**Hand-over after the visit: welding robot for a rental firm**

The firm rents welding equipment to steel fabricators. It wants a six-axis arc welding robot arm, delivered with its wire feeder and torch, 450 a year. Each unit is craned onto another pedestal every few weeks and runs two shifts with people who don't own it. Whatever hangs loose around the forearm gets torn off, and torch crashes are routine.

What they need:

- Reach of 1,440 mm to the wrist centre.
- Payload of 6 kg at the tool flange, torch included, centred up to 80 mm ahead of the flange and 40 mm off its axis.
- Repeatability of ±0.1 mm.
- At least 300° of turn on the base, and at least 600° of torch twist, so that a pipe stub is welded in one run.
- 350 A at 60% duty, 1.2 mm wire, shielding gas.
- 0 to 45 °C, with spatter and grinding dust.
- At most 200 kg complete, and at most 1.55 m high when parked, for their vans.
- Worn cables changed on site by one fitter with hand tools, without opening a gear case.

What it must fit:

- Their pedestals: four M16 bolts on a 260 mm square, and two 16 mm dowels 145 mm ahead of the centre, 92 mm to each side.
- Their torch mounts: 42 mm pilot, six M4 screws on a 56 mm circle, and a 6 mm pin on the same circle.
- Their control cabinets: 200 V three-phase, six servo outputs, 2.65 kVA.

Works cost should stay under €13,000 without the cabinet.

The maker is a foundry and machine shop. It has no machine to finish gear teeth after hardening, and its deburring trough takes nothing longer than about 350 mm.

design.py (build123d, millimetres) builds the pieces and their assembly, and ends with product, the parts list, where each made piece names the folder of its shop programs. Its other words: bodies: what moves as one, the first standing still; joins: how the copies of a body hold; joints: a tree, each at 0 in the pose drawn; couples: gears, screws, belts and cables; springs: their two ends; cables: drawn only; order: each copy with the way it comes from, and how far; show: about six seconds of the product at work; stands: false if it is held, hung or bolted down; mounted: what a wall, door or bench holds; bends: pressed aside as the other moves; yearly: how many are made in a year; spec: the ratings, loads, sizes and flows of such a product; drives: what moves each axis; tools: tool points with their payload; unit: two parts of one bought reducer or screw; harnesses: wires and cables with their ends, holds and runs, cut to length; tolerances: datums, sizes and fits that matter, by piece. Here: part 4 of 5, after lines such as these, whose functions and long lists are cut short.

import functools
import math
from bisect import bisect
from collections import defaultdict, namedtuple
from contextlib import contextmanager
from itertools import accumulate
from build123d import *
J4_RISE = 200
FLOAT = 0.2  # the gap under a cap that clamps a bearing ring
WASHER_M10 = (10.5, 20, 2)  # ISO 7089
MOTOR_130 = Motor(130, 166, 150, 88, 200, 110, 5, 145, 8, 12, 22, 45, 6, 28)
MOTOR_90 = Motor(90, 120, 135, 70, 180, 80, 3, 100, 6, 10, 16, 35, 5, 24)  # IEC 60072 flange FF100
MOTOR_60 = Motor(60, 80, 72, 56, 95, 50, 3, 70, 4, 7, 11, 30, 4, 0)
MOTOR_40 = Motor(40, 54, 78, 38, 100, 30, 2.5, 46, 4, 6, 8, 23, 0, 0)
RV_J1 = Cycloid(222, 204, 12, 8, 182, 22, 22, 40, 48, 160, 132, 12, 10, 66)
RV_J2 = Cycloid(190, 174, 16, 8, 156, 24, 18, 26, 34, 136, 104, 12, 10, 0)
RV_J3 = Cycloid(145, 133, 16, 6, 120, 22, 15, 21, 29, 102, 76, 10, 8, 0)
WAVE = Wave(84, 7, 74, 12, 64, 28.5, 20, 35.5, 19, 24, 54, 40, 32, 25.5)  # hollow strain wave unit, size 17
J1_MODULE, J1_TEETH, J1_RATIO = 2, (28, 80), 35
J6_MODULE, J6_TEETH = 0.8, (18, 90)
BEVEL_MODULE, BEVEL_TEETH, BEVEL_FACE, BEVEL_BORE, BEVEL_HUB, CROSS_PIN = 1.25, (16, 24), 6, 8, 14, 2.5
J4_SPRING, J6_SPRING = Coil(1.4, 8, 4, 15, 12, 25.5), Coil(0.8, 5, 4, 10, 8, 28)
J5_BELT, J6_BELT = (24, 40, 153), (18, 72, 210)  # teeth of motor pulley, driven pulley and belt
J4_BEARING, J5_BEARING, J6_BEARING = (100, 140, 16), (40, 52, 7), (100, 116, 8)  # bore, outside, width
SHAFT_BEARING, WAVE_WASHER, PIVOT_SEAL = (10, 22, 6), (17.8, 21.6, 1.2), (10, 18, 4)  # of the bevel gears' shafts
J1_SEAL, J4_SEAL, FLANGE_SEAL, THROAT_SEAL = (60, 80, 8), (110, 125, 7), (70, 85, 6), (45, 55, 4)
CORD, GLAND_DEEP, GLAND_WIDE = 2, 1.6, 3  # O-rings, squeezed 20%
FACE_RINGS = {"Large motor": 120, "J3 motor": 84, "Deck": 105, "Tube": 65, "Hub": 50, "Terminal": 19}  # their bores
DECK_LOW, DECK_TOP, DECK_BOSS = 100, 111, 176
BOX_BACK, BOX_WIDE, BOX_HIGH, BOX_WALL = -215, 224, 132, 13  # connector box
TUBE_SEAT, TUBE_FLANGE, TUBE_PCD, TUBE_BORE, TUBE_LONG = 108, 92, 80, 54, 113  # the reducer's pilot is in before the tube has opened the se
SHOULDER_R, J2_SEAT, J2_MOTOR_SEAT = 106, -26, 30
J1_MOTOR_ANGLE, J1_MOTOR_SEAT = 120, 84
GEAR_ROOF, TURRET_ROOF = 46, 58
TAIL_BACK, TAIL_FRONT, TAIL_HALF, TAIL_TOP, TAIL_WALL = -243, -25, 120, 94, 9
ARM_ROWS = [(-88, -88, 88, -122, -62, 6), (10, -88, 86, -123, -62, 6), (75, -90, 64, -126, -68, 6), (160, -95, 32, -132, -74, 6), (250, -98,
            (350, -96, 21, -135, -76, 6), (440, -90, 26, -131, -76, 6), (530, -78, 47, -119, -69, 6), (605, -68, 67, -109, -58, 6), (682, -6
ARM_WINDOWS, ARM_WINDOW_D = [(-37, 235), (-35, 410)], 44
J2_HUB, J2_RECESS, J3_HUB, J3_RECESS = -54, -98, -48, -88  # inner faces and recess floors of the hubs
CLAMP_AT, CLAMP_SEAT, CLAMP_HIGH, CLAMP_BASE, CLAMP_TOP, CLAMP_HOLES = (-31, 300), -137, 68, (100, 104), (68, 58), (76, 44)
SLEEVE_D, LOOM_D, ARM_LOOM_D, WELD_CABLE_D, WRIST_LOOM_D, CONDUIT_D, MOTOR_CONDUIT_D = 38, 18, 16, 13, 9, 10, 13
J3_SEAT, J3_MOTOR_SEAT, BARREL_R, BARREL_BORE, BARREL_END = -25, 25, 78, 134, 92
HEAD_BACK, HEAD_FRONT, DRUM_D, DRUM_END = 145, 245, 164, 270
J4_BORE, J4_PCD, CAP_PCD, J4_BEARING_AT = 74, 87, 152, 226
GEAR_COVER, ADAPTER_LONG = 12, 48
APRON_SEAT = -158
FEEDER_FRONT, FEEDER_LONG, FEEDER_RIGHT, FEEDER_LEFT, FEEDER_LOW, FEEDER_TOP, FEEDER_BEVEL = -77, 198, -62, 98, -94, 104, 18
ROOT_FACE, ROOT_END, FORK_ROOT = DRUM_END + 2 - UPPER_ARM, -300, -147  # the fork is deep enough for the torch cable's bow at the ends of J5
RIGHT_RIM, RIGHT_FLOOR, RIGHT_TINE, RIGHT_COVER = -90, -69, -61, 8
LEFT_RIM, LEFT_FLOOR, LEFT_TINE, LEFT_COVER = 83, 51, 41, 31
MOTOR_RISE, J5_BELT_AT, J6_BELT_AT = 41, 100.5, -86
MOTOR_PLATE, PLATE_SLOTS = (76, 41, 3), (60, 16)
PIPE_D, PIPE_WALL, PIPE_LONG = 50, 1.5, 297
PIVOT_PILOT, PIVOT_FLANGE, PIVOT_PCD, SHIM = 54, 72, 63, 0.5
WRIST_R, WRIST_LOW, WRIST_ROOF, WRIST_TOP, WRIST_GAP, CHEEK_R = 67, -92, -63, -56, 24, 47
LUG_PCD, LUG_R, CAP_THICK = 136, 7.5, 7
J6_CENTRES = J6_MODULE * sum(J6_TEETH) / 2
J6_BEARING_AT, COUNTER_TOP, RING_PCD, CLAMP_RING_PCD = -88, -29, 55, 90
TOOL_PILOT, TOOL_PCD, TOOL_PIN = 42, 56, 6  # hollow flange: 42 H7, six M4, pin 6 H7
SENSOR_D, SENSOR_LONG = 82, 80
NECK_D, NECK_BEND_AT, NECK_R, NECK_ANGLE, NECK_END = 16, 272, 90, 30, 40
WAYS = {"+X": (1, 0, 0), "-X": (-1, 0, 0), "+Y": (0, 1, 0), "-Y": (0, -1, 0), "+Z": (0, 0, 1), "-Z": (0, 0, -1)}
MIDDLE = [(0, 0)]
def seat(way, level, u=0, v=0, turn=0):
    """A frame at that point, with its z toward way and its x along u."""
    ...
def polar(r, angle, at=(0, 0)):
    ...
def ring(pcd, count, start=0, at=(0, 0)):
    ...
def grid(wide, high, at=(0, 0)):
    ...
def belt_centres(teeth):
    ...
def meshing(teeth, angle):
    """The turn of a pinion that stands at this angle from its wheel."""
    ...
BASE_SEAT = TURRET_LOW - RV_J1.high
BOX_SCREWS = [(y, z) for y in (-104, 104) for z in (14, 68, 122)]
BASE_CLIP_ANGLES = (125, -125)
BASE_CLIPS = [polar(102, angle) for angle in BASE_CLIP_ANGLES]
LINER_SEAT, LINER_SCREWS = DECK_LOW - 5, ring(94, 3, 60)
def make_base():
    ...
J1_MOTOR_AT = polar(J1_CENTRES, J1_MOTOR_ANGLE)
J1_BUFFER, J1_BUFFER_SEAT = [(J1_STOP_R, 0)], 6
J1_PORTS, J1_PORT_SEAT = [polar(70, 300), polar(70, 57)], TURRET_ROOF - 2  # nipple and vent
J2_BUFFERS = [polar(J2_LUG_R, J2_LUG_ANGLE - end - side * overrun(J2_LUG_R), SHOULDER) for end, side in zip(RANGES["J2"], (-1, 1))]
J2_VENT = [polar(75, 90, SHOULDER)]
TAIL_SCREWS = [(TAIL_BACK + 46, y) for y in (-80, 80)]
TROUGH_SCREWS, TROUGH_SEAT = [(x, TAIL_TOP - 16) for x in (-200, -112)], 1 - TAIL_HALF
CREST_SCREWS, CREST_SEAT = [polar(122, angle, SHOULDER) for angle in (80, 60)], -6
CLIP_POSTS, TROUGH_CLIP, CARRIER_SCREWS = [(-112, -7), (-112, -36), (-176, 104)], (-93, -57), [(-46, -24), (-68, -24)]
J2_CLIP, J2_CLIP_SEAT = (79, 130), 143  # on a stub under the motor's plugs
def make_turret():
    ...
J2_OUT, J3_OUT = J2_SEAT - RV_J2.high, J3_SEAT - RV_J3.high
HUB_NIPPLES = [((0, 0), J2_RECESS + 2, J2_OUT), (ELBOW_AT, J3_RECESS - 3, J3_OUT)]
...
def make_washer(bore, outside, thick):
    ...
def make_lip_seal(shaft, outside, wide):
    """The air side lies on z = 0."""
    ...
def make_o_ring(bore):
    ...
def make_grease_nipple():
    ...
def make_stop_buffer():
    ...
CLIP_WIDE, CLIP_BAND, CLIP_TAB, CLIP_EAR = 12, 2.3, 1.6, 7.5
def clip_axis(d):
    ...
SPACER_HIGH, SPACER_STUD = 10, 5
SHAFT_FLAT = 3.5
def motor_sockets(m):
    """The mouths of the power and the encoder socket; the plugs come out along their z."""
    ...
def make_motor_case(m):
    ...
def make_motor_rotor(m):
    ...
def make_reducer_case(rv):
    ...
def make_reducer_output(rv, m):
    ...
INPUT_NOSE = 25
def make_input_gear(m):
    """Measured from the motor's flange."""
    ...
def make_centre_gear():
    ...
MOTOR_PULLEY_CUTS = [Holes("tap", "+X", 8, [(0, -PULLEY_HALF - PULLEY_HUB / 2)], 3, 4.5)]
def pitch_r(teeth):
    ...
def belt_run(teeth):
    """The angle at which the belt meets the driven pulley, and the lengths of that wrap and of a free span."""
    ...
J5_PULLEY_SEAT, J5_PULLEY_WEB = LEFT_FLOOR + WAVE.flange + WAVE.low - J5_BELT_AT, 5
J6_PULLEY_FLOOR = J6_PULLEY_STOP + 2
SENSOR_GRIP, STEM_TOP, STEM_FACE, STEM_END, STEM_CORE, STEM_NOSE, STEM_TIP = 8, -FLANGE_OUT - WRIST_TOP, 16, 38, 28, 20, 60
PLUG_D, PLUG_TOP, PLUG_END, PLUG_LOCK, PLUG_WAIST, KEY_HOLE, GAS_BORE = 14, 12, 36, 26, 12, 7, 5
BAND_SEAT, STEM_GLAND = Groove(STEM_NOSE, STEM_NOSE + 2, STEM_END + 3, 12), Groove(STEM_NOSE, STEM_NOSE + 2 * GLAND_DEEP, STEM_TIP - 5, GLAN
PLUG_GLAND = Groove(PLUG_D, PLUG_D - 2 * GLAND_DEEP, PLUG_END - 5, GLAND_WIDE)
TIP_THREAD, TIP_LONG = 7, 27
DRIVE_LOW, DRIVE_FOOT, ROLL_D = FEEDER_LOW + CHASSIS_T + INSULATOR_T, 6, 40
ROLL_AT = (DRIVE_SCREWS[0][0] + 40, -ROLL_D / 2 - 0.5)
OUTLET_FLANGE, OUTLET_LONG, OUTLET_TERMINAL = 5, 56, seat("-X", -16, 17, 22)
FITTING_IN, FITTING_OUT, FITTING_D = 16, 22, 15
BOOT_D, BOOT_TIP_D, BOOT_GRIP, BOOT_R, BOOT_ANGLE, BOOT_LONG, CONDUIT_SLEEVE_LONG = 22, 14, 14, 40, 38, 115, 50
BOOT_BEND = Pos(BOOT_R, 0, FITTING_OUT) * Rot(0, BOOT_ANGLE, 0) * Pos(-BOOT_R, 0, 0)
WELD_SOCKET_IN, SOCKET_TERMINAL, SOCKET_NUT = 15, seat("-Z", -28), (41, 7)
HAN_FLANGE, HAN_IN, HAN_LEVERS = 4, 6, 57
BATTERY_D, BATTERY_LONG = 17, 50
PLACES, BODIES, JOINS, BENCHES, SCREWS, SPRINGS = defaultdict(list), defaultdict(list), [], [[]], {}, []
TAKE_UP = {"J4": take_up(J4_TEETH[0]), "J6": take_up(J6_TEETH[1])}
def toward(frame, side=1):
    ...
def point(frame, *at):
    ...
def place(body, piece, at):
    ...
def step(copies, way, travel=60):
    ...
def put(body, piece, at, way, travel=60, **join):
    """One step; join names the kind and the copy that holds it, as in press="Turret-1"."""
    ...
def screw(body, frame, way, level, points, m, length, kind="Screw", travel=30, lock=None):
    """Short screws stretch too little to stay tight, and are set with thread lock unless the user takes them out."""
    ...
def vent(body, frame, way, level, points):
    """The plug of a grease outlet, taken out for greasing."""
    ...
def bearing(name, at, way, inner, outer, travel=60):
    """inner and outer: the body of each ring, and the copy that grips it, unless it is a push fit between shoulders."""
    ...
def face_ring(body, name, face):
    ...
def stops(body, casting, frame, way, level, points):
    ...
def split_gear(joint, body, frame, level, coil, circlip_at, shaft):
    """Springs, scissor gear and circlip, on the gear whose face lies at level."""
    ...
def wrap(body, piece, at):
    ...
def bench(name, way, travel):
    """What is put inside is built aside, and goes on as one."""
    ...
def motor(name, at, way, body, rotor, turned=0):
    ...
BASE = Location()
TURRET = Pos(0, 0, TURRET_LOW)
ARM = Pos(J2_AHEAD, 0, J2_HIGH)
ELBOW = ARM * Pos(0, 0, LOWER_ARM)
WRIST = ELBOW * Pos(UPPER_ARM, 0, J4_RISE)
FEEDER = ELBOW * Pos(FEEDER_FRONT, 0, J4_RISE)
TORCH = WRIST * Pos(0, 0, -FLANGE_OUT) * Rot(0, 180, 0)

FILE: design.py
# ---------------------------------------------------------------- J1
put("base", "Base", BASE, "+Z")
face_ring("base", "Tube", seat("+Z", TUBE_SEAT))
face_ring("base", "Deck", seat("+Z", BASE_SEAT))
put("base", "Cable tube", Pos(0, 0, TUBE_SEAT), "+Z", 80)
screw("base", BASE, "+Z", TUBE_SEAT + 5, ring(TUBE_PCD, 4, 45), 4, 12, travel=120)
J1_REDUCER, J1_MOTOR = TURRET * seat("-Z", 0), TURRET * seat("-Z", J1_MOTOR_SEAT, *J1_MOTOR_AT, -J1_MOTOR_ANGLE - 90)
with bench("turret", "+Z", 200):
    put("turret", "Turret", TURRET, "+Z")
    put("turret", "J1 seal", TURRET * seat("-Z", GEAR_ROOF + J1_SEAL[2]), "-Z", 80, press="Turret-1")
    with bench("J1 reducer", "-Z", 100):
        step([place("turret", "J1 reducer case", J1_REDUCER * Rot(0, 0, 15)), place("base", "J1 reducer output", J1_REDUCER), place("J1 centre gear", "J1 reducer centre gear", J1_REDUCER)], "-Z")
        wrap("turret", "J1 O-ring", J1_REDUCER * Pos(0, 0, -RV_J1.spigot / 2))
    screw("turret", TURRET, "-Z", -RV_J1.flange, ring(RV_J1.pcd, RV_J1.count, 15), RV_J1.screw, 35)
    stops("turret", "Turret-1", TURRET, "-Z", J1_BUFFER_SEAT, J1_BUFFER)
screw("base", BASE, "-Z", DECK_LOW - 2, ring(RV_J1.out_pcd, RV_J1.out_count), RV_J1.out_screw, 35, travel=110)
J1_PINION_TURN = meshing(J1_TEETH, -J1_MOTOR_ANGLE) + J1_MOTOR_ANGLE + 90
face_ring("turret", "Large motor", J1_MOTOR * seat("-Z", 0))
with bench("J1 motor", "+Z", 300):
    motor("Large motor", J1_MOTOR, "+Z", "turret", "J1 rotor", J1_PINION_TURN)
    put("J1 rotor", "J1 pinion", J1_MOTOR * Rot(0, 0, J1_PINION_TURN), "-Z")
    put("J1 rotor", "Shaft end washer", J1_MOTOR * Pos(0, 0, MOTOR_130.reach + 1), "-Z")
    screw("J1 rotor", J1_MOTOR, "+Z", MOTOR_130.reach + 5, MIDDLE, MOTOR_130.key, 20)
screw("turret", J1_MOTOR, "-Z", -MOTOR_130.flange, ring(MOTOR_130.pcd, 4, 45), MOTOR_130.screw, 25, travel=150)
put("turret", "Grease nipple", TURRET * seat("+Z", J1_PORT_SEAT, *J1_PORTS[0]), "+Z")
vent("turret", TURRET, "+Z", J1_PORT_SEAT, J1_PORTS[1:])


# ---------------------------------------------------------------- J2 and J3
def main_drive(joint, rv, m, size, reducer, flange, housing, output, lengths):
    """Reducer, motor and input gear of a coaxial joint; lengths: of the screws in the case, the motor and its shaft."""
    with bench(joint + " reducer", "-Y", 120):
        step([place(housing, joint + " reducer case", reducer), place(output, joint + " reducer output", reducer), place(joint + " rotor", joint + " reducer input gear", flange)], "-Y")
        wrap(housing, joint + " O-ring", reducer * Pos(0, 0, -rv.spigot / 2))
    screw(housing, reducer, "+Z", rv.flange, ring(rv.pcd, rv.count), rv.screw, lengths[0])
    face_ring(housing, size, flange * seat("-Z", 0))
    motor(size, flange, "+Y", housing, joint + " rotor")
    screw(housing, flange, "-Z", -m.flange, ring(m.pcd, 4, 45), m.screw, lengths[1], travel=150)
    screw(joint + " rotor", flange, "+Z", m.reach + INPUT_NOSE, MIDDLE, m.key, lengths[2])


J2_MOTOR, J3_MOTOR = ARM * seat("-Y", J2_MOTOR_SEAT, turn=180), ELBOW * seat("-Y", J3_MOTOR_SEAT, turn=90)
main_drive("J2", RV_J2, MOTOR_130, "Large motor", ARM * seat("-Y", J2_SEAT), J2_MOTOR, "turret", "lower arm", (30, 25, 40))
vent("turret", TURRET, "+Y", J2_MOTOR_SEAT, J2_VENT)
stops("turret", "Turret-1", TURRET, "-Y", J2_SEAT, J2_BUFFERS)
screw("turret", TURRET, "-Y", CREST_SEAT, CREST_SCREWS, 8, 12)
screw("turret", TURRET, "-Y", TROUGH_SEAT, TROUGH_SCREWS, 5, 8, "Button screw")
with bench("lower arm", "-Y", 150):
    put("lower arm", "Lower arm", ARM, "-Y")
    put("lower arm", "Hole plug", [ARM * seat("+Y", ARM_ROWS[4][4], *p) for p in ARM_WINDOWS], "+Y", press="Lower arm-1")
    put("lower arm", "Grease nipple", [ARM * seat("-Y", level, *at) for at, level, _ in HUB_NIPPLES], "-Y")
    face_ring("lower arm", "Hub", ARM * seat("+Y", J2_OUT))
    face_ring("lower arm", "Hub", ELBOW * seat("+Y", J3_OUT))
screw("lower arm", ARM, "-Y", J2_RECESS + 8, ring(RV_J2.out_pcd, RV_J2.out_count), RV_J2.out_screw, 45)

J4_STACK, J4_CAP = ELBOW * seat("+X", J4_BEARING_AT, *J4_AT), ELBOW * seat("+X", J4_BEARING_AT + J4_BEARING[2], *J4_AT)
with bench("elbow", "+Y", 200):
    put("elbow", "Elbow housing", ELBOW, "+Y")
    main_drive("J3", RV_J3, MOTOR_90, "J3 motor", ELBOW * seat("-Y", J3_SEAT), J3_MOTOR, "elbow", "lower arm", (30, 20, 40))
    stops("elbow", "Elbow housing-1", ELBOW, "-Y", J3_SEAT, J3_BUFFERS)
    vent("elbow", ELBOW, "-X", J3_VENT_SEAT, J3_VENT)
    put("elbow", "Grease nipple", ELBOW * seat("+X", J4_PORT_SEAT, *J4_PORTS[0]), "+X")
    bearing("J4 bearing", J4_STACK, "+X", ("upper arm", "J4 shaft-1"), ("elbow", "Elbow housing-1"))
    put("elbow", "J4 bearing cap", J4_CAP, "+X")
    screw("elbow", J4_CAP, "+Z", CAP_SPIGOT + 15, ring(CAP_PCD, 8, 22.5), 5, 25)
    put("elbow", "J4 seal", J4_CAP * seat("-Z", CAP_LONG), "+X", press="J4 bearing cap-1")
screw("lower arm", ELBOW, "-Y", J3_RECESS + 2, ring(RV_J3.out_pcd, RV_J3.out_count), RV_J3.out_screw, 45)

# ---------------------------------------------------------------- J4
# From here outward, caps, covers, reducer flanges, adapter and shim are bedded in liquid gasket, which is not drawn
with bench("upper arm", "+X", 250):
    put("upper arm", "Upper arm", WRIST, "+X")
    put("upper arm", "J4 shaft", J4_STACK, "-X")
    screw("upper arm", J4_STACK, "-Z", J4_SHAFT_END - 15, ring(J4_PCD, 8, 22.5), 5, 25, travel=50)
    put("upper arm", "Guide pipe", WRIST * seat("-X", ROOT_END), "-X", 150, glue="Upper arm-1")
put("upper arm", "J4 gear", J4_STACK, "-X", 120)
screw("upper arm", J4_STACK, "-Z", J4_GEAR_WEB, ring(J4_PCD, 8), 5, 25, travel=110)
GEAR_COVER_AT = ELBOW * seat("+X", HEAD_BACK - GEAR_COVER, *J4_AT)
J4_REDUCER = GEAR_COVER_AT * Pos(*WAVE_AT, -WAVE.flange)
J4_MESH = J4_REDUCER * Rot(0, 0, J4_PINION_TURN)
J4_OUTPUT, J4_HUB, J4_MOTOR = J4_MESH * Rot(0, 0, -TAKE_UP["J4"]), J4_REDUCER * seat("-Z", -WAVE.low), J4_REDUCER * Pos(0, 0, -ADAPTER_LONG)
put("elbow", "Cover dowel", [GEAR_COVER_AT * Pos(*p, GEAR_COVER - 9) for p in GEAR_COVER_PINS], "-X", press="Elbow housing-1")
with bench("J4 drive", "-X", 80):
    put("elbow", "J4 gear cover", GEAR_COVER_AT, "-X")
    put("elbow", "J4 seal", GEAR_COVER_AT * Pos(0, 0, GEAR_COVER - J4_SEAL[2]), "+X", press="J4 gear cover-1")
    step([place("elbow", "Wave reducer housing", J4_REDUCER), place("J4 pinion", "Wave reducer output", J4_OUTPUT), place("J4 rotor", "Wave reducer input", J4_REDUCER)], "-X")
    put("J4 pinion", "J4 pinion", J4_OUTPUT * Pos(0, 0, WAVE.high), "+X")
    screw("J4 pinion", J4_OUTPUT, "+Z", WAVE.high + J4_PINION_WEB, J4_PINION_SCREWS, 3, 12)
    split_gear("J4", "J4 pinion", J4_MESH * Pos(0, 0, WAVE.high), J4_PINION_TEETH[1], J4_SPRING, J4_CIRCLIP_AT, "J4 pinion-1")
    put("J4 rotor", "J4 input hub", J4_HUB, "-X")
    screw("J4 rotor", J4_HUB, "+Z", 5, ring(WAVE.end_pcd, 6), 3, 10)
    put("elbow", "J4 motor adapter", J4_REDUCER * seat("-Z", 0), "-X")
    screw("elbow", J4_REDUCER, "-Z", -ADAPTER_GRIP, ring(WAVE.pcd, WAVE.count)[1:], 3, 30, travel=50)
    motor("J4 motor", J4_MOTOR, "-X", "elbow", "J4 rotor")
    screw("elbow", J4_MOTOR, "-Z", -MOTOR_60.flange, ring(MOTOR_60.pcd, 4, 45), MOTOR_60.screw, 16, travel=90)
screw("elbow", GEAR_COVER_AT, "-Z", 0, GEAR_COVER_SCREWS, 5, 25)
vent("elbow", ELBOW, "+X", J4_PORT_SEAT, J4_PORTS[1:])  # after the set-up pin is drawn
SPOOL = WRIST * seat("-X", ROOT_END - PIPE_LONG + SPOOL_HUB, turn=-90)
put("upper arm", "Spool flange", SPOOL, "-X", 25)
for way in ("+X", "+Y"):
    screw("upper arm", SPOOL, way, PIPE_D / 2 + 4, SPOOL_SCREWS, 3, 4, "Set screw")


# ---------------------------------------------------------------- J5 and J6
def belt_frame(way, level, motor_at):
    """At the driven pulley, with x toward the motor."""
    return WRIST * seat(way, level, turn=-WAYS[way][1] * math.degrees(math.atan2(motor_at[1], motor_at[0])))


def belt_drive(joint, teeth, way, level, belt_at, motor_at):
    """Motor, slotted plate, pulley and belt; gives the motor's frame."""
    flange, belt, (meets, wrapped, span) = WRIST * seat(way, level, *motor_at), belt_frame(way, belt_at, motor_at), belt_run(teeth)
    pulley = belt * Pos(belt_centres(teeth), 0) * Rot(0, 0, -meets - math.degrees((wrapped + span) / pitch_r(teeth[0])))
    with bench(joint + " motor", way, 150):
        step([place("upper arm", "Wrist motor case", flange), place(joint + " rotor", "Wrist motor rotor", pulley * Pos(0, 0, -abs(belt_at - level)))], way)
        put("upper arm", "Wrist motor plate", flange, way)
        screw("upper arm", flange, "+Z", MOTOR_PLATE[2], ring(MOTOR_40.pcd, 4, 45), MOTOR_40.screw, 10)
        put(joint + " rotor", joint + " motor pulley", pulley, way)
        screw(joint + " rotor", pulley, "+X", SHAFT_FLAT + 4, MOTOR_PULLEY_CUTS[0].points, 3, 4, "Set screw")
    put("upper arm", "Washer M4", [flange * Pos(*p, MOTOR_PLATE[2]) for p in grid(*PLATE_SLOTS)], way)
    screw("upper arm", flange, "+Z", MOTOR_PLATE[2] + 0.8, grid(*PLATE_SLOTS), 4, 12)
    wrap("upper arm", joint + " belt", belt)
    return flange


J5_REDUCER, PIVOT = WRIST * seat("-Y", LEFT_FLOOR + WAVE.flange), WRIST * seat("+Y", RIGHT_FLOOR)
J5_PULLEY = belt_frame("+Y", J5_BELT_AT, J5_MOTOR_AT) * Rot(0, 0, belt_run(J5_BELT)[0])
J6_PULLEY, COUNTER = WRIST * seat("-Y", J6_BELT_AT), WRIST * Pos(*COUNTER_AT) * Rot(0, 0, meshing(J6_TEETH, -90))
with bench("wrist", "+X", 160):
    put("wrist", "Wrist body", WRIST, "+X")
    put("wrist", "Throat seal", WRIST * seat("-Z", WRIST_ROOF + THROAT_SEAL[2]), "-Z", press="Wrist body-1")
    put("wrist", "Grease nipple", WRIST * seat("+Z", WRIST_TOP, *WRIST_PORTS[0]), "+Z")
    vent("wrist", WRIST, "+Z", WRIST_TOP, WRIST_PORTS[1:])
    vent("wrist", WRIST, "+Z", BEVEL_PORT_SEAT, BEVEL_PORTS)
step([place("upper arm", "Wave reducer housing", J5_REDUCER), place("wrist", "Wave reducer output", J5_REDUCER), place("J5 input", "Wave reducer input", J5_PULLEY * seat("-Z", J5_PULLEY_SEAT - WAVE.low))], "+Y")
screw("upper arm", J5_REDUCER, "-Z", 0, ring(WAVE.pcd, WAVE.count), 3, 12)
screw("wrist", WRIST, "-Y", WRIST_GAP, ring(WAVE.out_pcd, WAVE.count), 3, 20, travel=120)  # through the right tine and cheek
put("wrist", "End cap", WRIST * seat("-Y", END_CAP_AT), "-Y", 80, press="Wrist body-1")
put("J5 input", "J5 pulley", J5_PULLEY, "+Y")
screw("J5 input", J5_PULLEY, "+Z", J5_PULLEY_SEAT + J5_PULLEY_WEB, ring(WAVE.end_pcd, 6), 3, 10)
with bench("countershaft", "-Z", 110):
    put("countershaft", "Countershaft", COUNTER, "+Z")
    bearing("Shaft bearing", COUNTER * Pos(0, 0, WRIST_ROOF), "+Z", ("countershaft", "Countershaft-1"), ("wrist", None), 80)
    put("countershaft", "Bearing spacer", COUNTER * Pos(0, 0, WRIST_ROOF + SHAFT_BEARING[2]), "+Z", 80)
    bearing("Shaft bearing", COUNTER * Pos(0, 0, COUNTER_TOP - SHAFT_BEARING[2]), "+Z", ("countershaft", "Countershaft-1"), ("wrist", None))
    put("wrist", "Wave washer", COUNTER * Pos(0, 0, COUNTER_TOP), "+Z")
put("wrist", "Bearing retainer", WRIST * seat("-Z", WRIST_ROOF, *COUNTER_AT), "-Z")
screw("wrist", WRIST, "-Z", WRIST_ROOF - BEARING_RETAINER.t, RETAINER_SCREWS, 3, 6, "Button screw")
BENCHES[-1].append({"put": [place("countershaft", "Bevel wheel", COUNTER)], "path": [[0, 0, WHEEL_PIN + 7], [0, -80, 0]]})
put("countershaft", "Spring pin", COUNTER * seat("+X", BEVEL_HUB / 2, 0, COUNTER_TOP + WHEEL_PIN), "-Y", press="Countershaft-1")
with bench("flange", "-Z", 70):
    put("flange", "Tool flange", WRIST, "-Z")
    put("flange", "Flange dowel", TORCH * Pos(*TOOL_PIN_AT[0], -6), "-Z", press="Tool flange-1")  # while the bare flange can lie on the anvil
    bearing("J6 bearing", WRIST * Pos(0, 0, J6_BEARING_AT), "+Z", ("flange", "Tool flange-1"), ("wrist", "Wrist body-1"))
    put("flange", "Bearing clamp ring", WRIST, "+Z")
    screw("flange", WRIST, "+Z", RING_TEETH[0] - 3, ring(CLAMP_RING_PCD, 8), 3, 8)
    put("flange", "J6 ring gear", WRIST * Rot(0, 0, -TAKE_UP["J6"]), "+Z")
    screw("flange", WRIST, "+Z", RING_TEETH[0] + 4.5, RING_SCREWS, 3, 10)
    split_gear("J6", "flange", WRIST, RING_TEETH[1], J6_SPRING, J6_CIRCLIP_AT, "Tool flange-1")
screw("wrist", WRIST, "+Z", WRIST_TOP, J6_SET_UP, 4, 6, "Button screw")  # after the set-up pin is drawn
with bench("wrist cap", "-Z", 40):
    put("wrist", "Wrist cap", WRIST * Pos(0, 0, WRIST_LOW - FLOAT), "-Z")
    put("wrist", "Flange seal", WRIST * Pos(0, 0, WRIST_LOW - FLOAT - FLANGE_SEAL[2]), "+Z", press="Wrist cap-1")
screw("wrist", WRIST, "-Z", WRIST_LOW - FLOAT - CAP_THICK, ring(LUG_PCD, 4, 45), 4, 16)
bearing("J5 bearing", WRIST * seat("+Y", RIGHT_CHEEK), "-Y", ("upper arm", None), ("wrist", "Wrist body-1"))
with bench("pivot", "-Y", 70):
    put("upper arm", "Pivot housing", PIVOT, "-Y")
    put("upper arm", "Pivot shim", PIVOT * Pos(0, 0, -SHIM), "+Y")
    put("upper arm", "Pivot seal", PIVOT * Pos(0, 0, WASHER_SEAT + 0.5), "-Y", press="Pivot housing-1")
    bearing("Shaft bearing", PIVOT * Pos(0, 0, NEAR_BEARING), "+Y", ("pivot shaft", None), ("upper arm", "Pivot housing-1"))
    with bench("pivot shaft", "+Y", 60):
        put("pivot shaft", "Pivot shaft", PIVOT, "+Y")
        put("pivot shaft", "Bevel pinion", WRIST * seat("+Y", -J6_CENTRES), "+Y")
        put("pivot shaft", "Spring pin", PIVOT * seat("+X", BEVEL_HUB / 2, 0, PINION_SEAT + PINION_PIN), "+X", press="Pivot shaft-1")
    put("upper arm", "Wave washer", PIVOT * seat("-Z", WASHER_SEAT), "-Y")
    bearing("Shaft bearing", PIVOT * Pos(0, 0, FAR_BEARING), "-Y", ("pivot shaft", None), ("upper arm", None))
screw("upper arm", PIVOT, "-Z", -5, ring(PIVOT_PCD, 4, 45), 4, 12)
put("pivot shaft", "J6 pulley", J6_PULLEY, "-Y")
screw("pivot shaft", J6_PULLEY, "+Z", J6_PULLEY_FLOOR, MIDDLE, 4, 10, "Button screw")
J5_MOTOR = belt_drive("J5", J5_BELT, "+Y", LEFT_RIM, J5_BELT_AT, J5_MOTOR_AT)
J6_MOTOR = belt_drive("J6", J6_BELT, "-Y", RIGHT_FLOOR, J6_BELT_AT, J6_MOTOR_AT)
GUARD_PLACE = WRIST * seat("-Z", GUARD_SEAT, *GUARD_AT)
put("upper arm", "Cable guard", GUARD_PLACE, "-Z")
screw("upper arm", GUARD_PLACE, "+Z", 15, GUARD_SCREWS, 5, 25)


# ---------------------------------------------------------------- Torch
def in_gland(groove):
    return TORCH * Pos(0, 0, groove.low + groove.wide / 2)


def threaded_on(piece, tube):
    """Over the tube while it is still straight."""
    BENCHES[-1].append({"put": [place("flange", piece, TORCH)], "along": tube})


step([place("flange", piece, TORCH) for piece in ("Shock sensor", "Terminal sleeve", "Turning terminal", "Contact band")] + [place("flange", "Stem O-ring", in_gland(STEM_GLAND))]
     + [place("wrist", piece, TORCH) for piece in ("Stem sleeve", "Swivel stem")], "-Z")
screw("flange", TORCH, "+Z", SENSOR_GRIP, ring(TOOL_PCD, 6), 4, 16, travel=SENSOR_LONG)
put("wrist", "Torque arm", WRIST * Pos(0, 0, WRIST_TOP), "+Z", 110)
screw("wrist", WRIST, "+Z", WRIST_TOP + TORQUE_ARM.t, TORQUE_ARM_SCREWS, 4, 10, "Button screw")

screw("wrist", WRIST, "+Z", WRIST_TOP + TORQUE_ARM.t, STEM_SCREWS, 3, 8, "Button screw")
with bench("torch plug", "+Z", 160):
    put("wrist", "Torch plug", TORCH, "+Z")
    wrap("wrist", "Plug O-ring", in_gland(PLUG_GLAND))
screw("wrist", TORCH, "+Y", PLUG_WAIST / 2 + 6, [(0, PLUG_LOCK)], 6, 6, "Set screw", 40)
face_ring("flange", "Terminal", TORCH * Pos(0, 0, TERMINAL_FACE))
with bench("torch conductor", "-Z", 40):
    put("flange", "Torch conductor", TORCH, "-Z")
    put("flange", "Neck dowel", TORCH * Pos(*NECK_PIN_AT[0], CONTACT_FACE - 4), "-Z", press="Torch conductor-1")
    put("flange", "Terminal dowel", TORCH * Pos(*TERMINAL_PIN_AT[0], TERMINAL_FACE - 5), "+Z", press="Torch conductor-1")  # it slips into the mount's terminal
    wrap("flange", "Neck O-ring", in_gland(*CONDUCTOR.grooves))
screw("flange", TORCH, "+Z", TERMINAL_FACE + CONDUCTOR_GRIP, TERMINAL_SCREWS, 4, 16, travel=120)
TIP = TORCH * NECK_TIP
with bench("torch neck", "-Z", 40):
    put("flange", "Torch neck", TORCH, "-Z")
    threaded_on("Neck sleeve", "Torch neck-1")
    threaded_on("Neck jacket", "Torch neck-1")  # the three are now bent together
    put("flange", "Nut cover", TORCH, "+Z", 130)
    put("flange", "Neck nut", TORCH, "+Z")
    put("flange", "Neck collar", TORCH, "+Z", solder="Torch neck-1")  # silver solder, in a chilled jig that sets its dowel hole toward the bend
    put("flange", "Tip holder", TIP, toward(TIP), solder="Torch neck-1")
    put("flange", "Torch body", TORCH, "+Z", 110)  # over the nut
    put("flange", "Contact tip", TIP * Pos(0, 0, HOLDER_LONG), toward(TIP))
    put("flange", "Nozzle insulator", TIP, toward(TIP), 120)
    put("flange", "Gas nozzle", TIP, toward(TIP), 80)

# ---------------------------------------------------------------- Wire feeder
FEEDER_DECK, OUTLET, WIRE_INLET = FEEDER_LOW + CHASSIS_T, FEEDER * seat("+X", 0), FEEDER * seat("-X", -FEEDER_LONG)
put("elbow", "Feeder bracket", ELBOW * seat("-Y", J3_SEAT), "-Y", 20)
screw("elbow", ELBOW, "-Y", J3_SEAT - FEEDER_BRACKET.t, EAR_SCREWS, 8, 20)
with bench("feeder chassis", "+Z", 60):
    put("elbow", "Feeder chassis", FEEDER * seat("+X", -CHASSIS_T, FEEDER_MIDDLE, WALL_ROOT), "+Z")
    for m, way, level, points in ((5, "-Z", INNER_TOP - CHASSIS_T, [KNOB_AT]), (4, "-Z", FEEDER_LOW, BACK_SCREWS + VALVE_SCREWS + FEEDER_EARTH), (4, "-X", -CHASSIS_T, OUTLET_SCREWS)):
        put("elbow", f"Clinch nut M{m}", [FEEDER * seat(way, level, *p) for p in points], way, 20, press="Feeder chassis-1")
put("elbow", "Feeder insulator", FEEDER * Pos(0, 0, FEEDER_DECK), "+Z")
step([place("elbow", "Wire drive", FEEDER), place("feed roll", "Wire drive roll", FEEDER * seat("+Y", 0, *ROLL_AT))], "+Z", 220)
put("elbow", "Insulating bush", [FEEDER * Pos(*p, DRIVE_LOW + DRIVE_FOOT) for p in DRIVE_SCREWS], "+Z", 200)
screw("elbow", FEEDER, "+Z", DRIVE_LOW + DRIVE_FOOT + BUSH_FLANGE, DRIVE_SCREWS, 6, 20, travel=180, lock=True)
put("elbow", "Gas valve", FEEDER * Pos(0, 0, FEEDER_DECK), "+Z", 200)
screw("elbow", FEEDER, "+Z", FEEDER_DECK + 2, VALVE_SCREWS, 4, 8)
BENCHES[-1].append({"put": [place("elbow", "Torch outlet", OUTLET), place("union", "Outlet union", OUTLET)], "path": [[61, 0, 0], [0, 0, 150]]})
screw("elbow", OUTLET, "+Z", OUTLET_FLANGE, OUTLET_SCREWS, 4, 10)
BOND_SCREW = screw("elbow", FEEDER, "+Z", FEEDER_DECK + 1, FEEDER_EARTH, 4, 8)
put("elbow", "Grommet", OUTLET * Pos(*GROMMET_AT), "+X", 20, snap="Feeder chassis-1")
put("elbow", "Feeder back", FEEDER * seat("+X", -FEEDER_LONG, FEEDER_MIDDLE, WALL_ROOT + CHASSIS_T), "+Z")
screw("elbow", FEEDER, "+Z", FEEDER_DECK + CHASSIS_T, BACK_SCREWS, 4, 8)
put("elbow", "Wire inlet", WIRE_INLET, "-X")
put("elbow", "Fitting nut", WIRE_INLET * seat("-Z", -CHASSIS_T), "+X", 25)


# ---------------------------------------------------------------- What holds the harness
def clip(body, name, d, at, sheet=None):
    """A P-clip under its screw, with a nut on thin sheet; gives the hold that it makes."""
    copy = put(body, name, at, toward(at), 30)
    if sheet:
        screw(body, at, "-Z", -sheet.t, MIDDLE, 5, 10, "Button screw")
        put(body, "Clip nut", at * Pos(0, 0, CLIP_TAB), toward(at), 20)
    else:
        screw(body, at, "+Z", CLIP_TAB, MIDDLE, 5, 8, "Button screw")
    return {"by": copy, "at": point(at * clip_axis(d)), "along": toward(at * clip_axis(d))}


CLAMP = ARM * seat("-Y", CLAMP_SEAT, *CLAMP_AT)
RAIL_FACE = CLAMP * Pos(0, 0, CLAMP_HIGH + CABLE_RAIL.t)
with bench("loom bracket", "+Y", 120):
    put("elbow", "Loom bracket", GEAR_COVER_AT * Pos(0, 0, -LOOM_BRACKET.t), "+Y")
    LEG = GEAR_COVER_AT * Pos(*LOOM_LEG, -LOOM_BRACKET.t - LOOM_BRACKET.r) * Rot(0, 0, LOOM_LEG_LEAN)
    ROLL_HOLD = clip("elbow", "Small clip", WRIST_LOOM_D, LEG * seat("-X", LOOM_BRACKET.r, -LOOM_LEG_WIDE / 2, -LOOM_CLIP, -90), LOOM_BRACKET)
screw("elbow", GEAR_COVER_AT, "-Z", -LOOM_BRACKET.t, LOOM_BRACKET_SCREWS, 4, 8)
COVER_HOLD = clip("elbow", "Arm loom clip", ARM_LOOM_D, GEAR_COVER_AT * seat("-Z", 0, *COVER_CLIP, 90))
with bench("apron", "-Y", 90):
    put("elbow", "Apron", ELBOW * seat("-Y", APRON_SEAT), "-Y")
    ELBOW_HOLD = clip("elbow", "Sleeve clip", SLEEVE_D, ELBOW * seat("+Y", APRON_SEAT, *APRON_CLIP, -90 - APRON_CLIP_ANGLE), APRON)
screw("elbow", ELBOW, "-Y", APRON_SEAT - APRON.t, APRON_SCREWS, 5, 12, "Button screw")
put("turret", "Cable carrier", TURRET * seat("-Y", CARRIER_SIDE), "+Z", 90)
screw("turret", TURRET, "+Z", TURRET_ROOF + CARRIER_T, CARRIER_SCREWS, 5, 8, "Button screw", 120)
put("base", "Tube liner", Pos(0, 0, LINER_SEAT), "-Z", 230)
screw("base", BASE, "-Z", LINER_SEAT - LINER_GRIP, LINER_SCREWS, 4, 12, travel=90)
BASE_HOLDS = [clip("base", name, d, seat("-Z", DECK_LOW, *p, -angle)) for name, d, p, angle in zip(("Loom clip", "Arm loom clip"), (LOOM_D, ARM_LOOM_D), BASE_CLIPS, BASE_CLIP_ANGLES)]
POST_HOLDS = [clip("turret", name, d, TURRET * seat("+Z", TAIL_TOP + 2, *p, angle)) for p, (name, d, angle) in zip(
    CLIP_POSTS, (("Loom clip", LOOM_D, 90), ("Cable clip", WELD_CABLE_D, -58), ("Cable clip", MOTOR_CONDUIT_D, 0)))]
J2_HOLD = clip("turret", "Cable clip", MOTOR_CONDUIT_D, TURRET * seat("+Y", J2_CLIP_SEAT, *J2_CLIP, 180))
J3_HOLD = clip("elbow", "Cable clip", MOTOR_CONDUIT_D, ELBOW * seat("+Y", J3_CLIP_SEAT, *J3_CLIP, -90))
TURRET_HOLD = clip("turret", "Arm loom clip", ARM_LOOM_D, TURRET * seat("+Z", TURRET_ROOF, *TROUGH_CLIP, -60))
put("lower arm", "Harness clamp", CLAMP, "-Y", 90)
screw("lower arm", CLAMP, "+Z", CLAMP_GRIP, grid(*CLAMP_HOLES), 6, 55, travel=50)
put("lower arm", "Cable rail", CLAMP * Pos(0, 0, CLAMP_HIGH), "-Y")
screw("lower arm", RAIL_FACE, "+Z", 0, RAIL_SCREWS, 5, 16, "Button screw")
RAIL_HOLDS = [clip("lower arm", "Cable clip", WELD_CABLE_D, RAIL_FACE * seat("+Z", 0, *p, 180)) for p in RAIL_CLIPS]
CONDUIT_SEAT, BOOT = RAIL_FACE * seat("+Z", 0, *CONDUIT_CLIP, 215), WIRE_INLET * Rot(0, 0, 90)
CONDUIT_SLEEVE = CONDUIT_SEAT * clip_axis(BOOT_TIP_D) * Pos(0, 0, CLIP_WIDE - CONDUIT_SLEEVE_LONG)
clip("lower arm", "Conduit clip", BOOT_TIP_D, CONDUIT_SEAT)
put("lower arm", "Conduit sleeve", CONDUIT_SLEEVE, toward(CONDUIT_SLEEVE * seat("-Z", 0)), clamp="Conduit clip-1")
put("elbow", "Conduit boot", BOOT, "-X", 30, press="Wire inlet-1")
LIFTING = TURRET * seat("+X", TAIL_BACK, 0, TAIL_TOP + BRACKET_R + BRACKET_T)
# The yellow bracket is for transport only. It holds nothing else, its two screws are fitted dry, and it comes off once the base is bolted down:
# until then J2 is not jogged behind -75, since the harness would meet the near ear at -82
put("turret", "Lifting bracket", LIFTING, "+Z")
put("turret", "Washer M10", [TURRET * Pos(*p, TAIL_TOP + BRACKET_T) for p in TAIL_SCREWS], "+Z")
screw("turret", TURRET, "+Z", TAIL_TOP + BRACKET_T + WASHER_M10[2], TAIL_SCREWS, 10, 25, lock=False)
put("turret", "Rest pad", LIFTING * Pos(0, POST_TOP + BRACKET_R + BRACKET_T + REST_PAD.t, BRACKET_R + BRACKET_T) * Rot(90, 0, 0), "+Z", glue="Lifting bracket-1")

# ---------------------------------------------------------------- Connector plate and covers
PLATE = seat("+X", BOX_BACK - CONNECTOR_PLATE.t)
PANEL_SOCKETS, WELD_SOCKET, GAS_INLET = [PLATE * seat("-Z", 0, *p) for p in HAN_AT], PLATE * seat("-Z", 0, *WELD_SOCKET_AT), PLATE * seat("-Z", 0, *GAS_INLET_AT)
BOARD_PLACE = PLATE * seat("+Z", CONNECTOR_PLATE.t + SPACER_HIGH, *BOARD_AT, 90)
with bench("connector plate", "-X", 80):
    put("base", "Connector plate", PLATE, "-X")
    put("base", "Panel socket", PANEL_SOCKETS, "-X")
    screw("base", PLATE, "-Z", -HAN_FLANGE, [p for at in HAN_AT for p in grid(*HAN_HOLES, at)], 4, 10)
    put("base", "Welding socket", WELD_SOCKET, "-X")
    put("base", "Socket nut", WELD_SOCKET * seat("-Z", -CONNECTOR_PLATE.t), "+X")
    put("base", "Bulkhead fitting", GAS_INLET, "-X")
    put("base", "Fitting nut", GAS_INLET * seat("-Z", -CONNECTOR_PLATE.t), "+X")
    EARTH_SCREW = screw("base", PLATE, "+Z", CONNECTOR_PLATE.t + 1, [EARTH_AT], 5, 8, "Button screw")
    BATTERY_CLIP = PLATE * seat("+Z", CONNECTOR_PLATE.t, *BATTERY_CLIP_AT, -90)
    clip("base", "Battery clip", BATTERY_D, BATTERY_CLIP)
    put("base", "Board spacer", [PLATE * Pos(*p, CONNECTOR_PLATE.t) for p in BOARD_POSTS], "+X")
    put("base", "Battery board", BOARD_PLACE, "+X")
    screw("base", BOARD_PLACE, "+Z", BOARD[2], grid(*BOARD_HOLES), 3, 6, "Button screw")
    put("base", "Battery", BATTERY_CLIP * clip_axis(BATTERY_D), "+Y", 90, clamp="Battery clip-1")
screw("base", PLATE, "-Z", 0, BOX_SCREWS, 4, 12)
put("upper arm", "Right cover", WRIST * Pos(0, RIGHT_RIM, 0), "-Y")
screw("upper arm", WRIST, "-Y", RIGHT_RIM - COVER_GRIP, RIGHT_SCREWS, 4, 12)
put("upper arm", "Left cover", WRIST * Pos(0, LEFT_RIM, 0), "+Y")
screw("upper arm", WRIST, "+Y", LEFT_RIM + COVER_GRIP, LEFT_SCREWS, 4, 12)
with bench("feeder cover", "+Z", 220):
    put("elbow", "Feeder cover", FEEDER * Pos(0, FEEDER_MIDDLE, INNER_TOP), "+Z")
    for inward, outward, inner, outer in (("+Y", "-Y", INNER_RIGHT, FEEDER_RIGHT), ("-Y", "+Y", INNER_LEFT, FEEDER_LEFT)):
        put("elbow", "Cover stud", [FEEDER * seat(inward, inner, *p) for p in FEEDER_SCREWS], inward, 20)
        screw("elbow", FEEDER, outward, outer, FEEDER_SCREWS, 4, 6, "Button screw")
put("elbow", "Cover knob", FEEDER * Pos(*KNOB_AT, FEEDER_TOP), "+Z")

# ================================================================ Wiring
def end(on, by, at, **more):
    return {"on": on, "by": by, "at": point(at), "out": toward(at), "row": toward(at * Rot(0, 90, 0)), **more}


def fork(frame, at, along):
    return {"at": point(frame, *at), "along": list(along)}


def braided(*via):
    return {"via": list(via), "cover": "braid"}


def covered(cover, *via):
    return {"via": list(via), "cover": cover}


def led(frame, *points):
    return [point(frame, *p) for p in points]


def coiled(frame, *rows):
    """Points at each eighth of a turn about z, through rows of (angle, radius, z)."""
    spots = [[u + (v - u) * k / count for u, v in zip(a, b)] for a, b in zip(rows, rows[1:]) for count in [round(abs(b[0] - a[0]) / 45)] for k in range(1, count + 1)]
    return [point(frame, *polar(r, angle), z) for angle, r, z in spots]


def on_carrier(y, z):
    return {"tie": "Cable carrier-1", "at": point(TURRET, 0, CARRIER_SIDE + y, z), "along": [0, 0, 1]}


def inline(by, at, mates):
    return {"body": "elbow", "by": by, "at": point(at), "out": toward(at), "row": toward(at * Rot(0, 90, 0)), "mates": mates}


MOTORS = {1: ("Large motor case-1", MOTOR_130, J1_MOTOR, "M23 8", "AWG16", 7.5), 2: ("Large motor case-2", MOTOR_130, J2_MOTOR, "M23 8", "AWG16", 7.5),
          3: ("J3 motor case-1", MOTOR_90, J3_MOTOR, "M17 7", "AWG18", 4), 4: ("J4 motor case-1", MOTOR_60, J4_MOTOR, "M12 power 6", "AWG22", 1.6),
          5: ("Wrist motor case-1", MOTOR_40, J5_MOTOR, "Micro-Fit 2x3", "AWG22", 1), 6: ("Wrist motor case-2", MOTOR_40, J6_MOTOR, "Micro-Fit 2x3", "AWG22", 1)}


def motor_ends(*axes):
    ends = {}
    for n in axes:
        copy, m, flange, plug, _, _ = MOTORS[n]
        power, encoder = (flange * mouth for mouth in motor_sockets(m))
        more = {"keyed": "by length", **({"exit": WAYS["-Z"]} if m == MOTOR_60 else {})}
        ends[f"m{n}"], ends[f"e{n}"] = end(copy, plug, power, **more), end(copy, "M12 8" if m.key else "Nano-Fit 2x4", encoder, **more)
    return ends


def power_wires(n, a, b):
    """a and b: a plug and the first of its pins."""
    size, amps = MOTORS[n][4:]
    leads = [("U", size, "red", amps), ("V", size, "white", amps), ("W", size, "black", amps), ("PE", size, "green-yellow", 0), ("BRAKE+", "AWG22", "orange", 0.6), ("BRAKE-", "AWG22", "grey", 0.6)]
    return [["PE" if net == "PE" else f"J{n}_{net}", f"{a[0]}.{a[1] + k}", f"{b[0]}.{b[1] + k}", f"{gauge} PTFE 600 V {colour}", load] for k, (net, gauge, colour, load) in enumerate(leads)]


def battery_wires(n, a, b):
    return [[net, f"{a[0]}.{a[1] + k}", f"{b[0]}.{b[1] + k}", f"AWG26 PTFE {colour}", 0.01] for k, (net, colour) in enumerate(((f"BAT{n}", "violet"), ("GND", "black")))]


def encoder_cable(name, a, b):
    """a and b: a plug, the first of its pins, and the screen's pin."""
    cores = [("5V", "brown", 0.1), ("0V", "white", 0.1), ("DATA+", "green", 0.02), ("DATA-", "yellow", 0.02)]
    return {"kind": "2x2x0.14 screened robot torsion cable", "d": 4, "from": a[0], "to": b[0],
            "cores": [[f"{name}_{net}", str(a[1] + k), str(b[1] + k), colour, load] for k, (net, colour, load) in enumerate(cores)] + [[f"{name}_SCREEN", str(a[2]), str(b[2]), "clear", 0]]}


WIRES, CABLES, WRIST_WIRES, WRIST_CABLES = [], [], [], []
for n in MOTORS:
    power, battery, encoder = (f"m{n}", 1), (f"e{n}", 5), (f"e{n}", 1, 8)
    if n > 4:  # the wrist's loom is a spare part of its own, behind two plug pairs
        pairs = ("wrist power", 1 + 6 * (n - 5)), ("wrist signal", 5 + 7 * (n - 5)), ("wrist signal", 1 + 7 * (n - 5), 7 + 7 * (n - 5))
        WRIST_WIRES += power_wires(n, pairs[0], power) + battery_wires(n, pairs[1], battery)
        WRIST_CABLES.append(encoder_cable(f"J{n}", pairs[2], encoder))
        power, battery, encoder = pairs
    WIRES += power_wires(n, ("power", 6 * n - 5), power) + battery_wires(n, ("board", 2 * n - 1), battery)
    CABLES.append(encoder_cable(f"J{n}", ("signal", 4 * n - 3, 30 + n), encoder))
CABLES.append(encoder_cable("FEED", ("signal", 27, 37), ("count", 1, 5)))
WIRES += [["PE", "power.PE", "earth.1", "AWG14 PTFE green-yellow"], ["PE", "power.37", "bond.1", "AWG18 PTFE green-yellow"],
          ["FEED+", "power.38", "feed.1", "AWG20 PTFE red", 3], ["FEED-", "power.39", "feed.2", "AWG20 PTFE blue", 3],
          ["GAS+", "power.40", "valve.1", "AWG22 PTFE red", 0.2], ["GAS-", "power.41", "valve.2", "AWG22 PTFE blue", 0.2],
          ["SHOCK+", "signal.25", "outlet.1", "AWG22 PTFE brown", 0.02], ["SHOCK-", "signal.26", "outlet.2", "AWG22 PTFE blue", 0.02]]
VALVE = FEEDER * Pos((VALVE_SCREWS[0][0] + VALVE_SCREWS[1][0]) / 2, VALVE_SCREWS[0][1], FEEDER_DECK + 16)
SLEEVE = "grey conduit 29"
WELD_AMPS = 270  # 350 A at 60% duty
# Outside the castings the motors' leads lie in closed polyamide conduit, clipped beside each motor; the plugs' glands grip conduit or sleeve
TRUNK, BRANCH = "conduit 10", "conduit 7"
POWER_PAIR, SIGNAL_PAIR = (ELBOW * seat("+Y", y, x, J4_RISE + LOOM_SHELF + 6.5) for x, y in ((90, 36), (120, 32)))
# J1 twists what lies along its axis, 170 degrees on some 200 mm. So nothing thick crosses it: the loom is of fine single wires and torsion cable rated 900 degrees a metre,
# and the welding current goes through twelve loose cores, which a crimped splice on the turret joins to the cable. Each bundle has a greased cover of its own
WELD_CORES, WELD_SPLICE = 12, TURRET * Pos(-62, -24, 108)

ARM_HARNESS = {
    "name": "Arm", "after": "Fitting nut-1",
    "ends": {
        **{name: end("Connector plate-1", "heavy-duty", at * seat("-Z", -HAN_IN), drawn=f"Panel socket-{k}", amps=10, keyed="coding pins") for k, (name, at) in enumerate(zip(("power", "signal"), PANEL_SOCKETS), 1)},
        "board": {"board": "Battery board-1", "ref": "J3"},
        "earth": {"on": EARTH_SCREW, "by": "ring M5", "at": point(PLATE, *EARTH_AT, CONNECTOR_PLATE.t), "out": [0, 0, 1], "row": [1, 0, 0]},
        "bond": {"on": BOND_SCREW, "by": "ring M4", "at": point(FEEDER, *FEEDER_EARTH[0], FEEDER_DECK), "out": [0, -1, 0], "row": [0, 0, 1]},
        "gas": end("Bulkhead fitting-1", "fitting", GAS_INLET * seat("-Z", -FITTING_IN)),
        "feed": end("Wire drive-1", "spade 4.8", FEEDER * seat("+X", ROLL_AT[0] + 30, 48, 30), pitch=8, fitted_in_place=True),
        "count": end("Wire drive-1", "JST XH 5", FEEDER * seat("+X", ROLL_AT[0] + 30, 48, 70), fitted_in_place=True),
        "valve": end("Gas valve-1", "spade 4.8", VALVE * seat("+X", 11, 0, 32), pitch=8, fitted_in_place=True),
        "port": end("Gas valve-1", "fitting", VALVE * seat("+X", 15.5), fitted_in_place=True),
        "outlet": end("Torch outlet-1", "spade 4.8", OUTLET * seat("-Y", -11, 0, -9), pitch=8, fitted_in_place=True),
        "wrist power": inline("Deutsch 12", POWER_PAIR * seat("-Z", 0), mates="Wrist.wrist power"),
        "wrist signal": inline("M12 17", SIGNAL_PAIR * seat("-Z", 0), mates="Wrist.wrist signal"),
        **motor_ends(1, 2, 3, 4)},
    "holds": {
        "box": fork(BASE, (-160, -10, 68), (0.3, 1, 0)), "door": fork(BASE, (-122, 48, 72), (1, 0.7, 0.1)), "base": BASE_HOLDS[0],
        "head": on_carrier(10, CARRIER_TIES[1]), "post": POST_HOLDS[0],
        "sleeve": fork(TURRET, (-20, -68, 84), (0.3, -0.95, 0)), "j1": POST_HOLDS[2], "j2": J2_HOLD,
        "turret": TURRET_HOLD, "clamp": {"by": "Harness clamp-1", "at": point(CLAMP, 0, 0, SLEEVE_D / 2), "along": [0, 0, 1]}, "apron": ELBOW_HOLD,
        "elbow": COVER_HOLD, "j3": J3_HOLD, "j4": fork(ELBOW, (50, -36, 123), (-1, -0.3, 0)),
        "feeder": fork(FEEDER, (-22, 56, -48), (-1, -0.5, 0))},

    "runs": [
        braided("board", 120, "door"), ["gas", 115, "box"], ["earth", 115, "box"], braided("box", 74, "door"), braided("power", 150, "door"), braided("signal", 150, "door"), braided("door", 78, "base"),
        braided("base", 485, *led(BASE, (10, 122, 88), (85, 100, 76), (108, 58, 40), (55, 28, 28), (6, 12, 80), (0, 10, 160)), "head"),
        braided("head", 145, *led(TURRET, (-20, 9, 112), (-65, 4, 116)), "post"),
        covered(TRUNK, "post", 133, *led(TURRET, (-158, 30, 108)), "j1"),
        covered(BRANCH, "j1", 175, *led(TURRET, (-182, 172, 150)), "m1"), covered("sleeve", "j1", 240, *led(TURRET, (-160, 175, 160), (-156, 165, 235)), "e1"),
        covered(TRUNK, "head", 230, *led(TURRET, (18, 22, 92), (52, 66, 94), (62, 125, 88)), "j2"), covered(BRANCH, "j2", 63, "m2"), covered("sleeve", "j2", 120, "e2"),
        braided("post", 195, *led(TURRET, (-160, -15, 100), (-160, -62, 82), (-120, -84, 72)), "turret"),
        braided("turret", 84, *led(TURRET, (-45, -49, 78)), "sleeve"),
        {"via": ["sleeve", 630, *led(BASE, (22, -140, 250), (104, -166, 292), (148, -160, 380), (143, -158, 477), (128, -162, 580)), "clamp"], "cover": SLEEVE},
        {"via": ["clamp", 465, *led(BASE, (95, -164, 880), (82, -163, 950), (102, -155, 1030), (162, -142, 1105)), "apron"], "cover": SLEEVE},
        braided("apron", 99, "elbow"),
        covered(TRUNK, "elbow", 250, *led(ELBOW, (100, -22, 118), (52, 15, 102), (12, 80, 100)), "j3"),
        covered(BRANCH, "j3", 210, *led(ELBOW, (-85, 122, 108), (-115, 140, 88)), "m3"), covered("sleeve", "j3", 175, *led(ELBOW, (-80, 140, 112), (-98, 182, 76)), "e3"),
        covered("sleeve", "elbow", 108, *led(ELBOW, (98, -22, 128)), "j4"), covered("sleeve", "j4", 82, "m4"), covered("sleeve", "j4", 100, "e4"),
        braided("elbow", 285, *led(ELBOW, (96, -24, 120), (45, -4, 112), (-10, 42, 132), (-77, 62, 152)), "feeder"),
        ["feeder", 95, "feed"], ["feeder", 165, *led(FEEDER, (-46, 36, -20), (-22, 36, 40)), "count"], ["feeder", 80, "outlet"], ["feeder", 95, *led(FEEDER, (-44, 36, -62)), "bond"],
        ["feeder", 145, *led(FEEDER, (-45, -10, -48)), "valve"], ["feeder", 150, *led(FEEDER, (-42, 10, -58), (-65, -30, -72)), "port"],
        covered("sleeve", "elbow", 80, *led(ELBOW, (106, -24, 130)), "wrist power"), covered("sleeve", "elbow", 47, "wrist signal")],
    "wires": WIRES,
    "cables": CABLES + [{"kind": "PU hose 6x4", "d": 6, "from": "gas", "to": "port"}]}

# Behind the gear cover J4 winds and unwinds a spiral round the guide pipe. From the tie on the pipe onward the loom turns with gear and arm, and rubs on neither
WRIST_HARNESS = {
    "name": "Wrist", "after": "Fitting nut-1",
    "ends": {"wrist power": inline("Deutsch 12", POWER_PAIR, mates="Arm.wrist power"), "wrist signal": inline("M12 17", SIGNAL_PAIR, mates="Arm.wrist signal"), **motor_ends(5, 6)},
    "holds": {"roll": ROLL_HOLD, "pipe": {"tie": "Guide pipe-1", "at": point(WRIST, ROOT_END - PIPE_TIE, -PIPE_D / 2 - 5, 0), "along": [0.2, 0, -1]},
              "bay": {"tie": "Upper arm-1", "at": point(WRIST, TIE_BRIDGE[0], TIE_BRIDGE[1] + 8, 45.5), "along": [1, 0, 0]}},
    "runs": [
        covered("sleeve", "wrist power", 86, "roll"), covered("sleeve", "wrist signal", 114, "roll"),
        braided("roll", 452, *coiled(GEAR_COVER_AT, (-5, 88, -68), (40, 60, -67), (130, 43, -58), (495, 35, -15)), "pipe"),
        braided("pipe", 330, *coiled(GEAR_COVER_AT, (540, 31, -11), (810, 31, 100)), "bay"),
        *[braided("bay", 120, *led(WRIST, (-280, 25, 42), (-258, 66, 40 + z)), name) for name, z in (("m6", -10), ("e6", 10))],
        *[braided("bay", 275, *led(WRIST, (-278, 30, 42), (-240, 62, 41), (-208, 28, 41), (-218, -28, 41 + z), (-197, -54, 41 + z)), name) for name, z in (("m5", 9), ("e5", -9))]],
    "wires": WRIST_WIRES,
    "cables": WRIST_CABLES}

HARNESSES = [
    ARM_HARNESS, WRIST_HARNESS,
    {"name": "Welding cable", "after": "Fitting nut-1",
     "ends": {"socket": end("Welding socket-1", "ferrule", WELD_SOCKET * SOCKET_TERMINAL), "outlet": end("Torch outlet-1", "ferrule", OUTLET * OUTLET_TERMINAL),
              "splice": {"by": "splice", "body": "turret", "at": point(WELD_SPLICE), "along": [-0.93, -0.37, 0]}},
     "holds": {"base": BASE_HOLDS[1], "head": on_carrier(-CARRIER_T - 8.5, CARRIER_TIES[0]), "post": POST_HOLDS[1], "low": RAIL_HOLDS[0], "high": RAIL_HOLDS[1]},
     "runs": [covered("sleeve", "socket", 180, "base", 410, *led(BASE, (0, -122, 84), (55, -105, 60), (55, -60, 34), (20, -28, 50), (2, -12, 95), (0, -11, 160)), "head", 90, "splice"),
              ["splice", 50, "post",
               635, *led(BASE, (-128, -135, 280), (-55, -212, 292), (35, -240, 375), (85, -225, 510)), "low", 251, "high",
               560, *led(BASE, (88, -232, 984), (88, -242, 1100), (88, -210, 1202), (90, -140, 1255)), "outlet"]],
     "wires": [["WELD", "splice.1", "outlet.1", "70 mm2 flex black", WELD_AMPS]] + [["WELD", "socket.1", "splice.1", "6 mm2 PTFE flex black", WELD_AMPS / WELD_CORES]] * WELD_CORES},
    {"name": "Torch cable", "after": "Fitting nut-1",
     "ends": {"outlet": end("Outlet union-1", "fitting", OUTLET * Pos(0, 0, OUTLET_LONG)), "torch": end("Swivel stem-1", "fitting", TORCH * seat("-Z", PLUG_TOP), drawn="Torch plug-1")},
     "runs": [["outlet", 794, *led(WRIST, (-300, 0, -12), (-200, -25, -20), (-120, -35, 0), (-55, -12, 12), (-5, 0, -30)), "torch"]],
     "cables": [{"kind": "black torch hose with copper braid, wire liner and two sensor leads", "d": 15, "amps": WELD_AMPS, "from": "outlet", "to": "torch"}]},
    {"name": "Gas hose", "after": "Fitting nut-1",
     "ends": {"valve": end("Gas valve-1", "fitting", VALVE * seat("-X", -15.5)), "outlet": end("Torch outlet-1", "fitting", OUTLET * seat("-Z", -14, -7, 0))},
     "runs": [["valve", 245, *led(FEEDER, (-180, -36, -45), (-140, -32, -10), (-70, -20, 0)), "outlet"]],
     "cables": [{"kind": "PU hose 6x4", "d": 6, "from": "valve", "to": "outlet"}]},
    {"name": "Battery lead", "after": "Battery-1",
     "ends": {"cell": end("Battery-1", "lead", BATTERY_CLIP * clip_axis(BATTERY_D) * seat("-Z", -BATTERY_LONG / 2)), "board": {"board": "Battery board-1", "ref": "J1"}},
     "runs": [["cell", 90, "board"]],
     "wires": [["CELL1", "cell.1", "board.1", "AWG26 red", 0.01], ["GND", "cell.2", "board.2", "AWG26 black", 0.01]]}]

# The welding wire's conduit ends at the rail, from where it goes on to a drum that stands apart
CONDUIT = {"d": CONDUIT_D, "finish": "black rubber", "through": [
    *[["elbow", point(BOOT * at), toward(BOOT * at)] for at in (Pos(0, 0, FITTING_OUT), BOOT_BEND, BOOT_BEND * Pos(0, 0, BOOT_LONG))],
    ["elbow", [-315, -25, 1090], [-0.45, -0.3, -1]], ["lower arm", [-430, -105, 830], [-0.4, -0.2, -1]],
    ["lower arm", [-460, -185, 540], [0.7, -0.7, 0]], ["lower arm", [-205, -230, 740], [1, 0, 0.9]], ["lower arm", [-10, -220, 835], [1, 0, 0]],
    *[["lower arm", point(CONDUIT_SLEEVE, 0, 0, z), toward(CONDUIT_SLEEVE)] for z in (0, CONDUIT_SLEEVE_LONG)], ["lower arm", [76, -217, 640], [0, 0, -1]]]}
# The torch cable's coiled liner runs on to the contact tip, so that the wire can't buckle
LINER = {"d": 3, "finish": "bright steel", "through": [["flange", point(TORCH * at), toward(TORCH * at)] for at in (
    Pos(0, 0, PLUG_END), Pos(0, 0, NECK_BEND_AT), NECK_BEND, NECK_TIP * Pos(0, 0, HOLDER_LONG - TIP_THREAD))]}

if __name__ == "__main__":
    assembly = Compound(children=[
        PLACES["Base"][0] * make_base(),  # Base-1
        PLACES["Tube O-ring"][0] * make_o_ring(FACE_RINGS["Tube"]),  # Tube O-ring-1
        PLACES["Deck O-ring"][0] * make_o_ring(FACE_RINGS["Deck"]),  # Deck O-ring-1
        PLACES["Cable tube"][0] * make_cable_tube(),  # Cable tube-1
        *[at * make_cap_screw(4, 12) for at in PLACES["Screw M4x12 with thread lock"]],  # Screw M4x12 with thread lock
        PLACES["Turret"][0] * make_turret(),  # Turret-1
        PLACES["J1 seal"][0] * make_lip_seal(*J1_SEAL),  # J1 seal-1
        PLACES["J1 reducer case"][0] * make_reducer_case(RV_J1),  # J1 reducer case-1
        PLACES["J1 reducer output"][0] * make_reducer_output(RV_J1, MOTOR_130),  # J1 reducer output-1
        PLACES["J1 reducer centre gear"][0] * make_centre_gear(),  # J1 reducer centre gear-1
        PLACES["J1 O-ring"][0] * make_o_ring(RV_J1.body - 2 * CORD),  # J1 O-ring-1
        *[at * make_cap_screw(8, 35) for at in PLACES["Screw M8x35"]],  # Screw M8x35
        *[at * make_stop_pin() for at in PLACES["Stop pin"]],  # Stop pin
        *[at * make_stop_buffer() for at in PLACES["Stop buffer"]],  # Stop buffer
        *[at * make_cap_screw(8, 25) for at in PLACES["Screw M8x25"]],  # Screw M8x25
        *[at * make_cap_screw(10, 35) for at in PLACES["Screw M10x35"]],  # Screw M10x35
        *[at * make_o_ring(FACE_RINGS["Large motor"]) for at in PLACES["Large motor O-ring"]],  # Large motor O-ring
        *[at * make_motor_case(MOTOR_130) for at in PLACES["Large motor case"]],  # Large motor case
        *[at * make_motor_rotor(MOTOR_130) for at in PLACES["Large motor rotor"]],  # Large motor rotor
        PLACES["J1 pinion"][0] * make_j1_pinion(),  # J1 pinion-1
        PLACES["Shaft end washer"][0] * make_washer(6.6, 30, 4),  # Shaft end washer-1
        *[at * make_cap_screw(6, 20) for at in PLACES["Screw M6x20"]],  # Screw M6x20
        *[at * make_grease_nipple() for at in PLACES["Grease nipple"]],  # Grease nipple
        PLACES["J2 reducer case"][0] * make_reducer_case(RV_J2),  # J2 reducer case-1
        PLACES["J2 reducer output"][0] * make_reducer_output(RV_J2, MOTOR_130),  # J2 reducer output-1
        PLACES["J2 reducer input gear"][0] * make_input_gear(MOTOR_130),  # J2 reducer input gear-1
        PLACES["J2 O-ring"][0] * make_o_ring(RV_J2.body - 2 * CORD),  # J2 O-ring-1
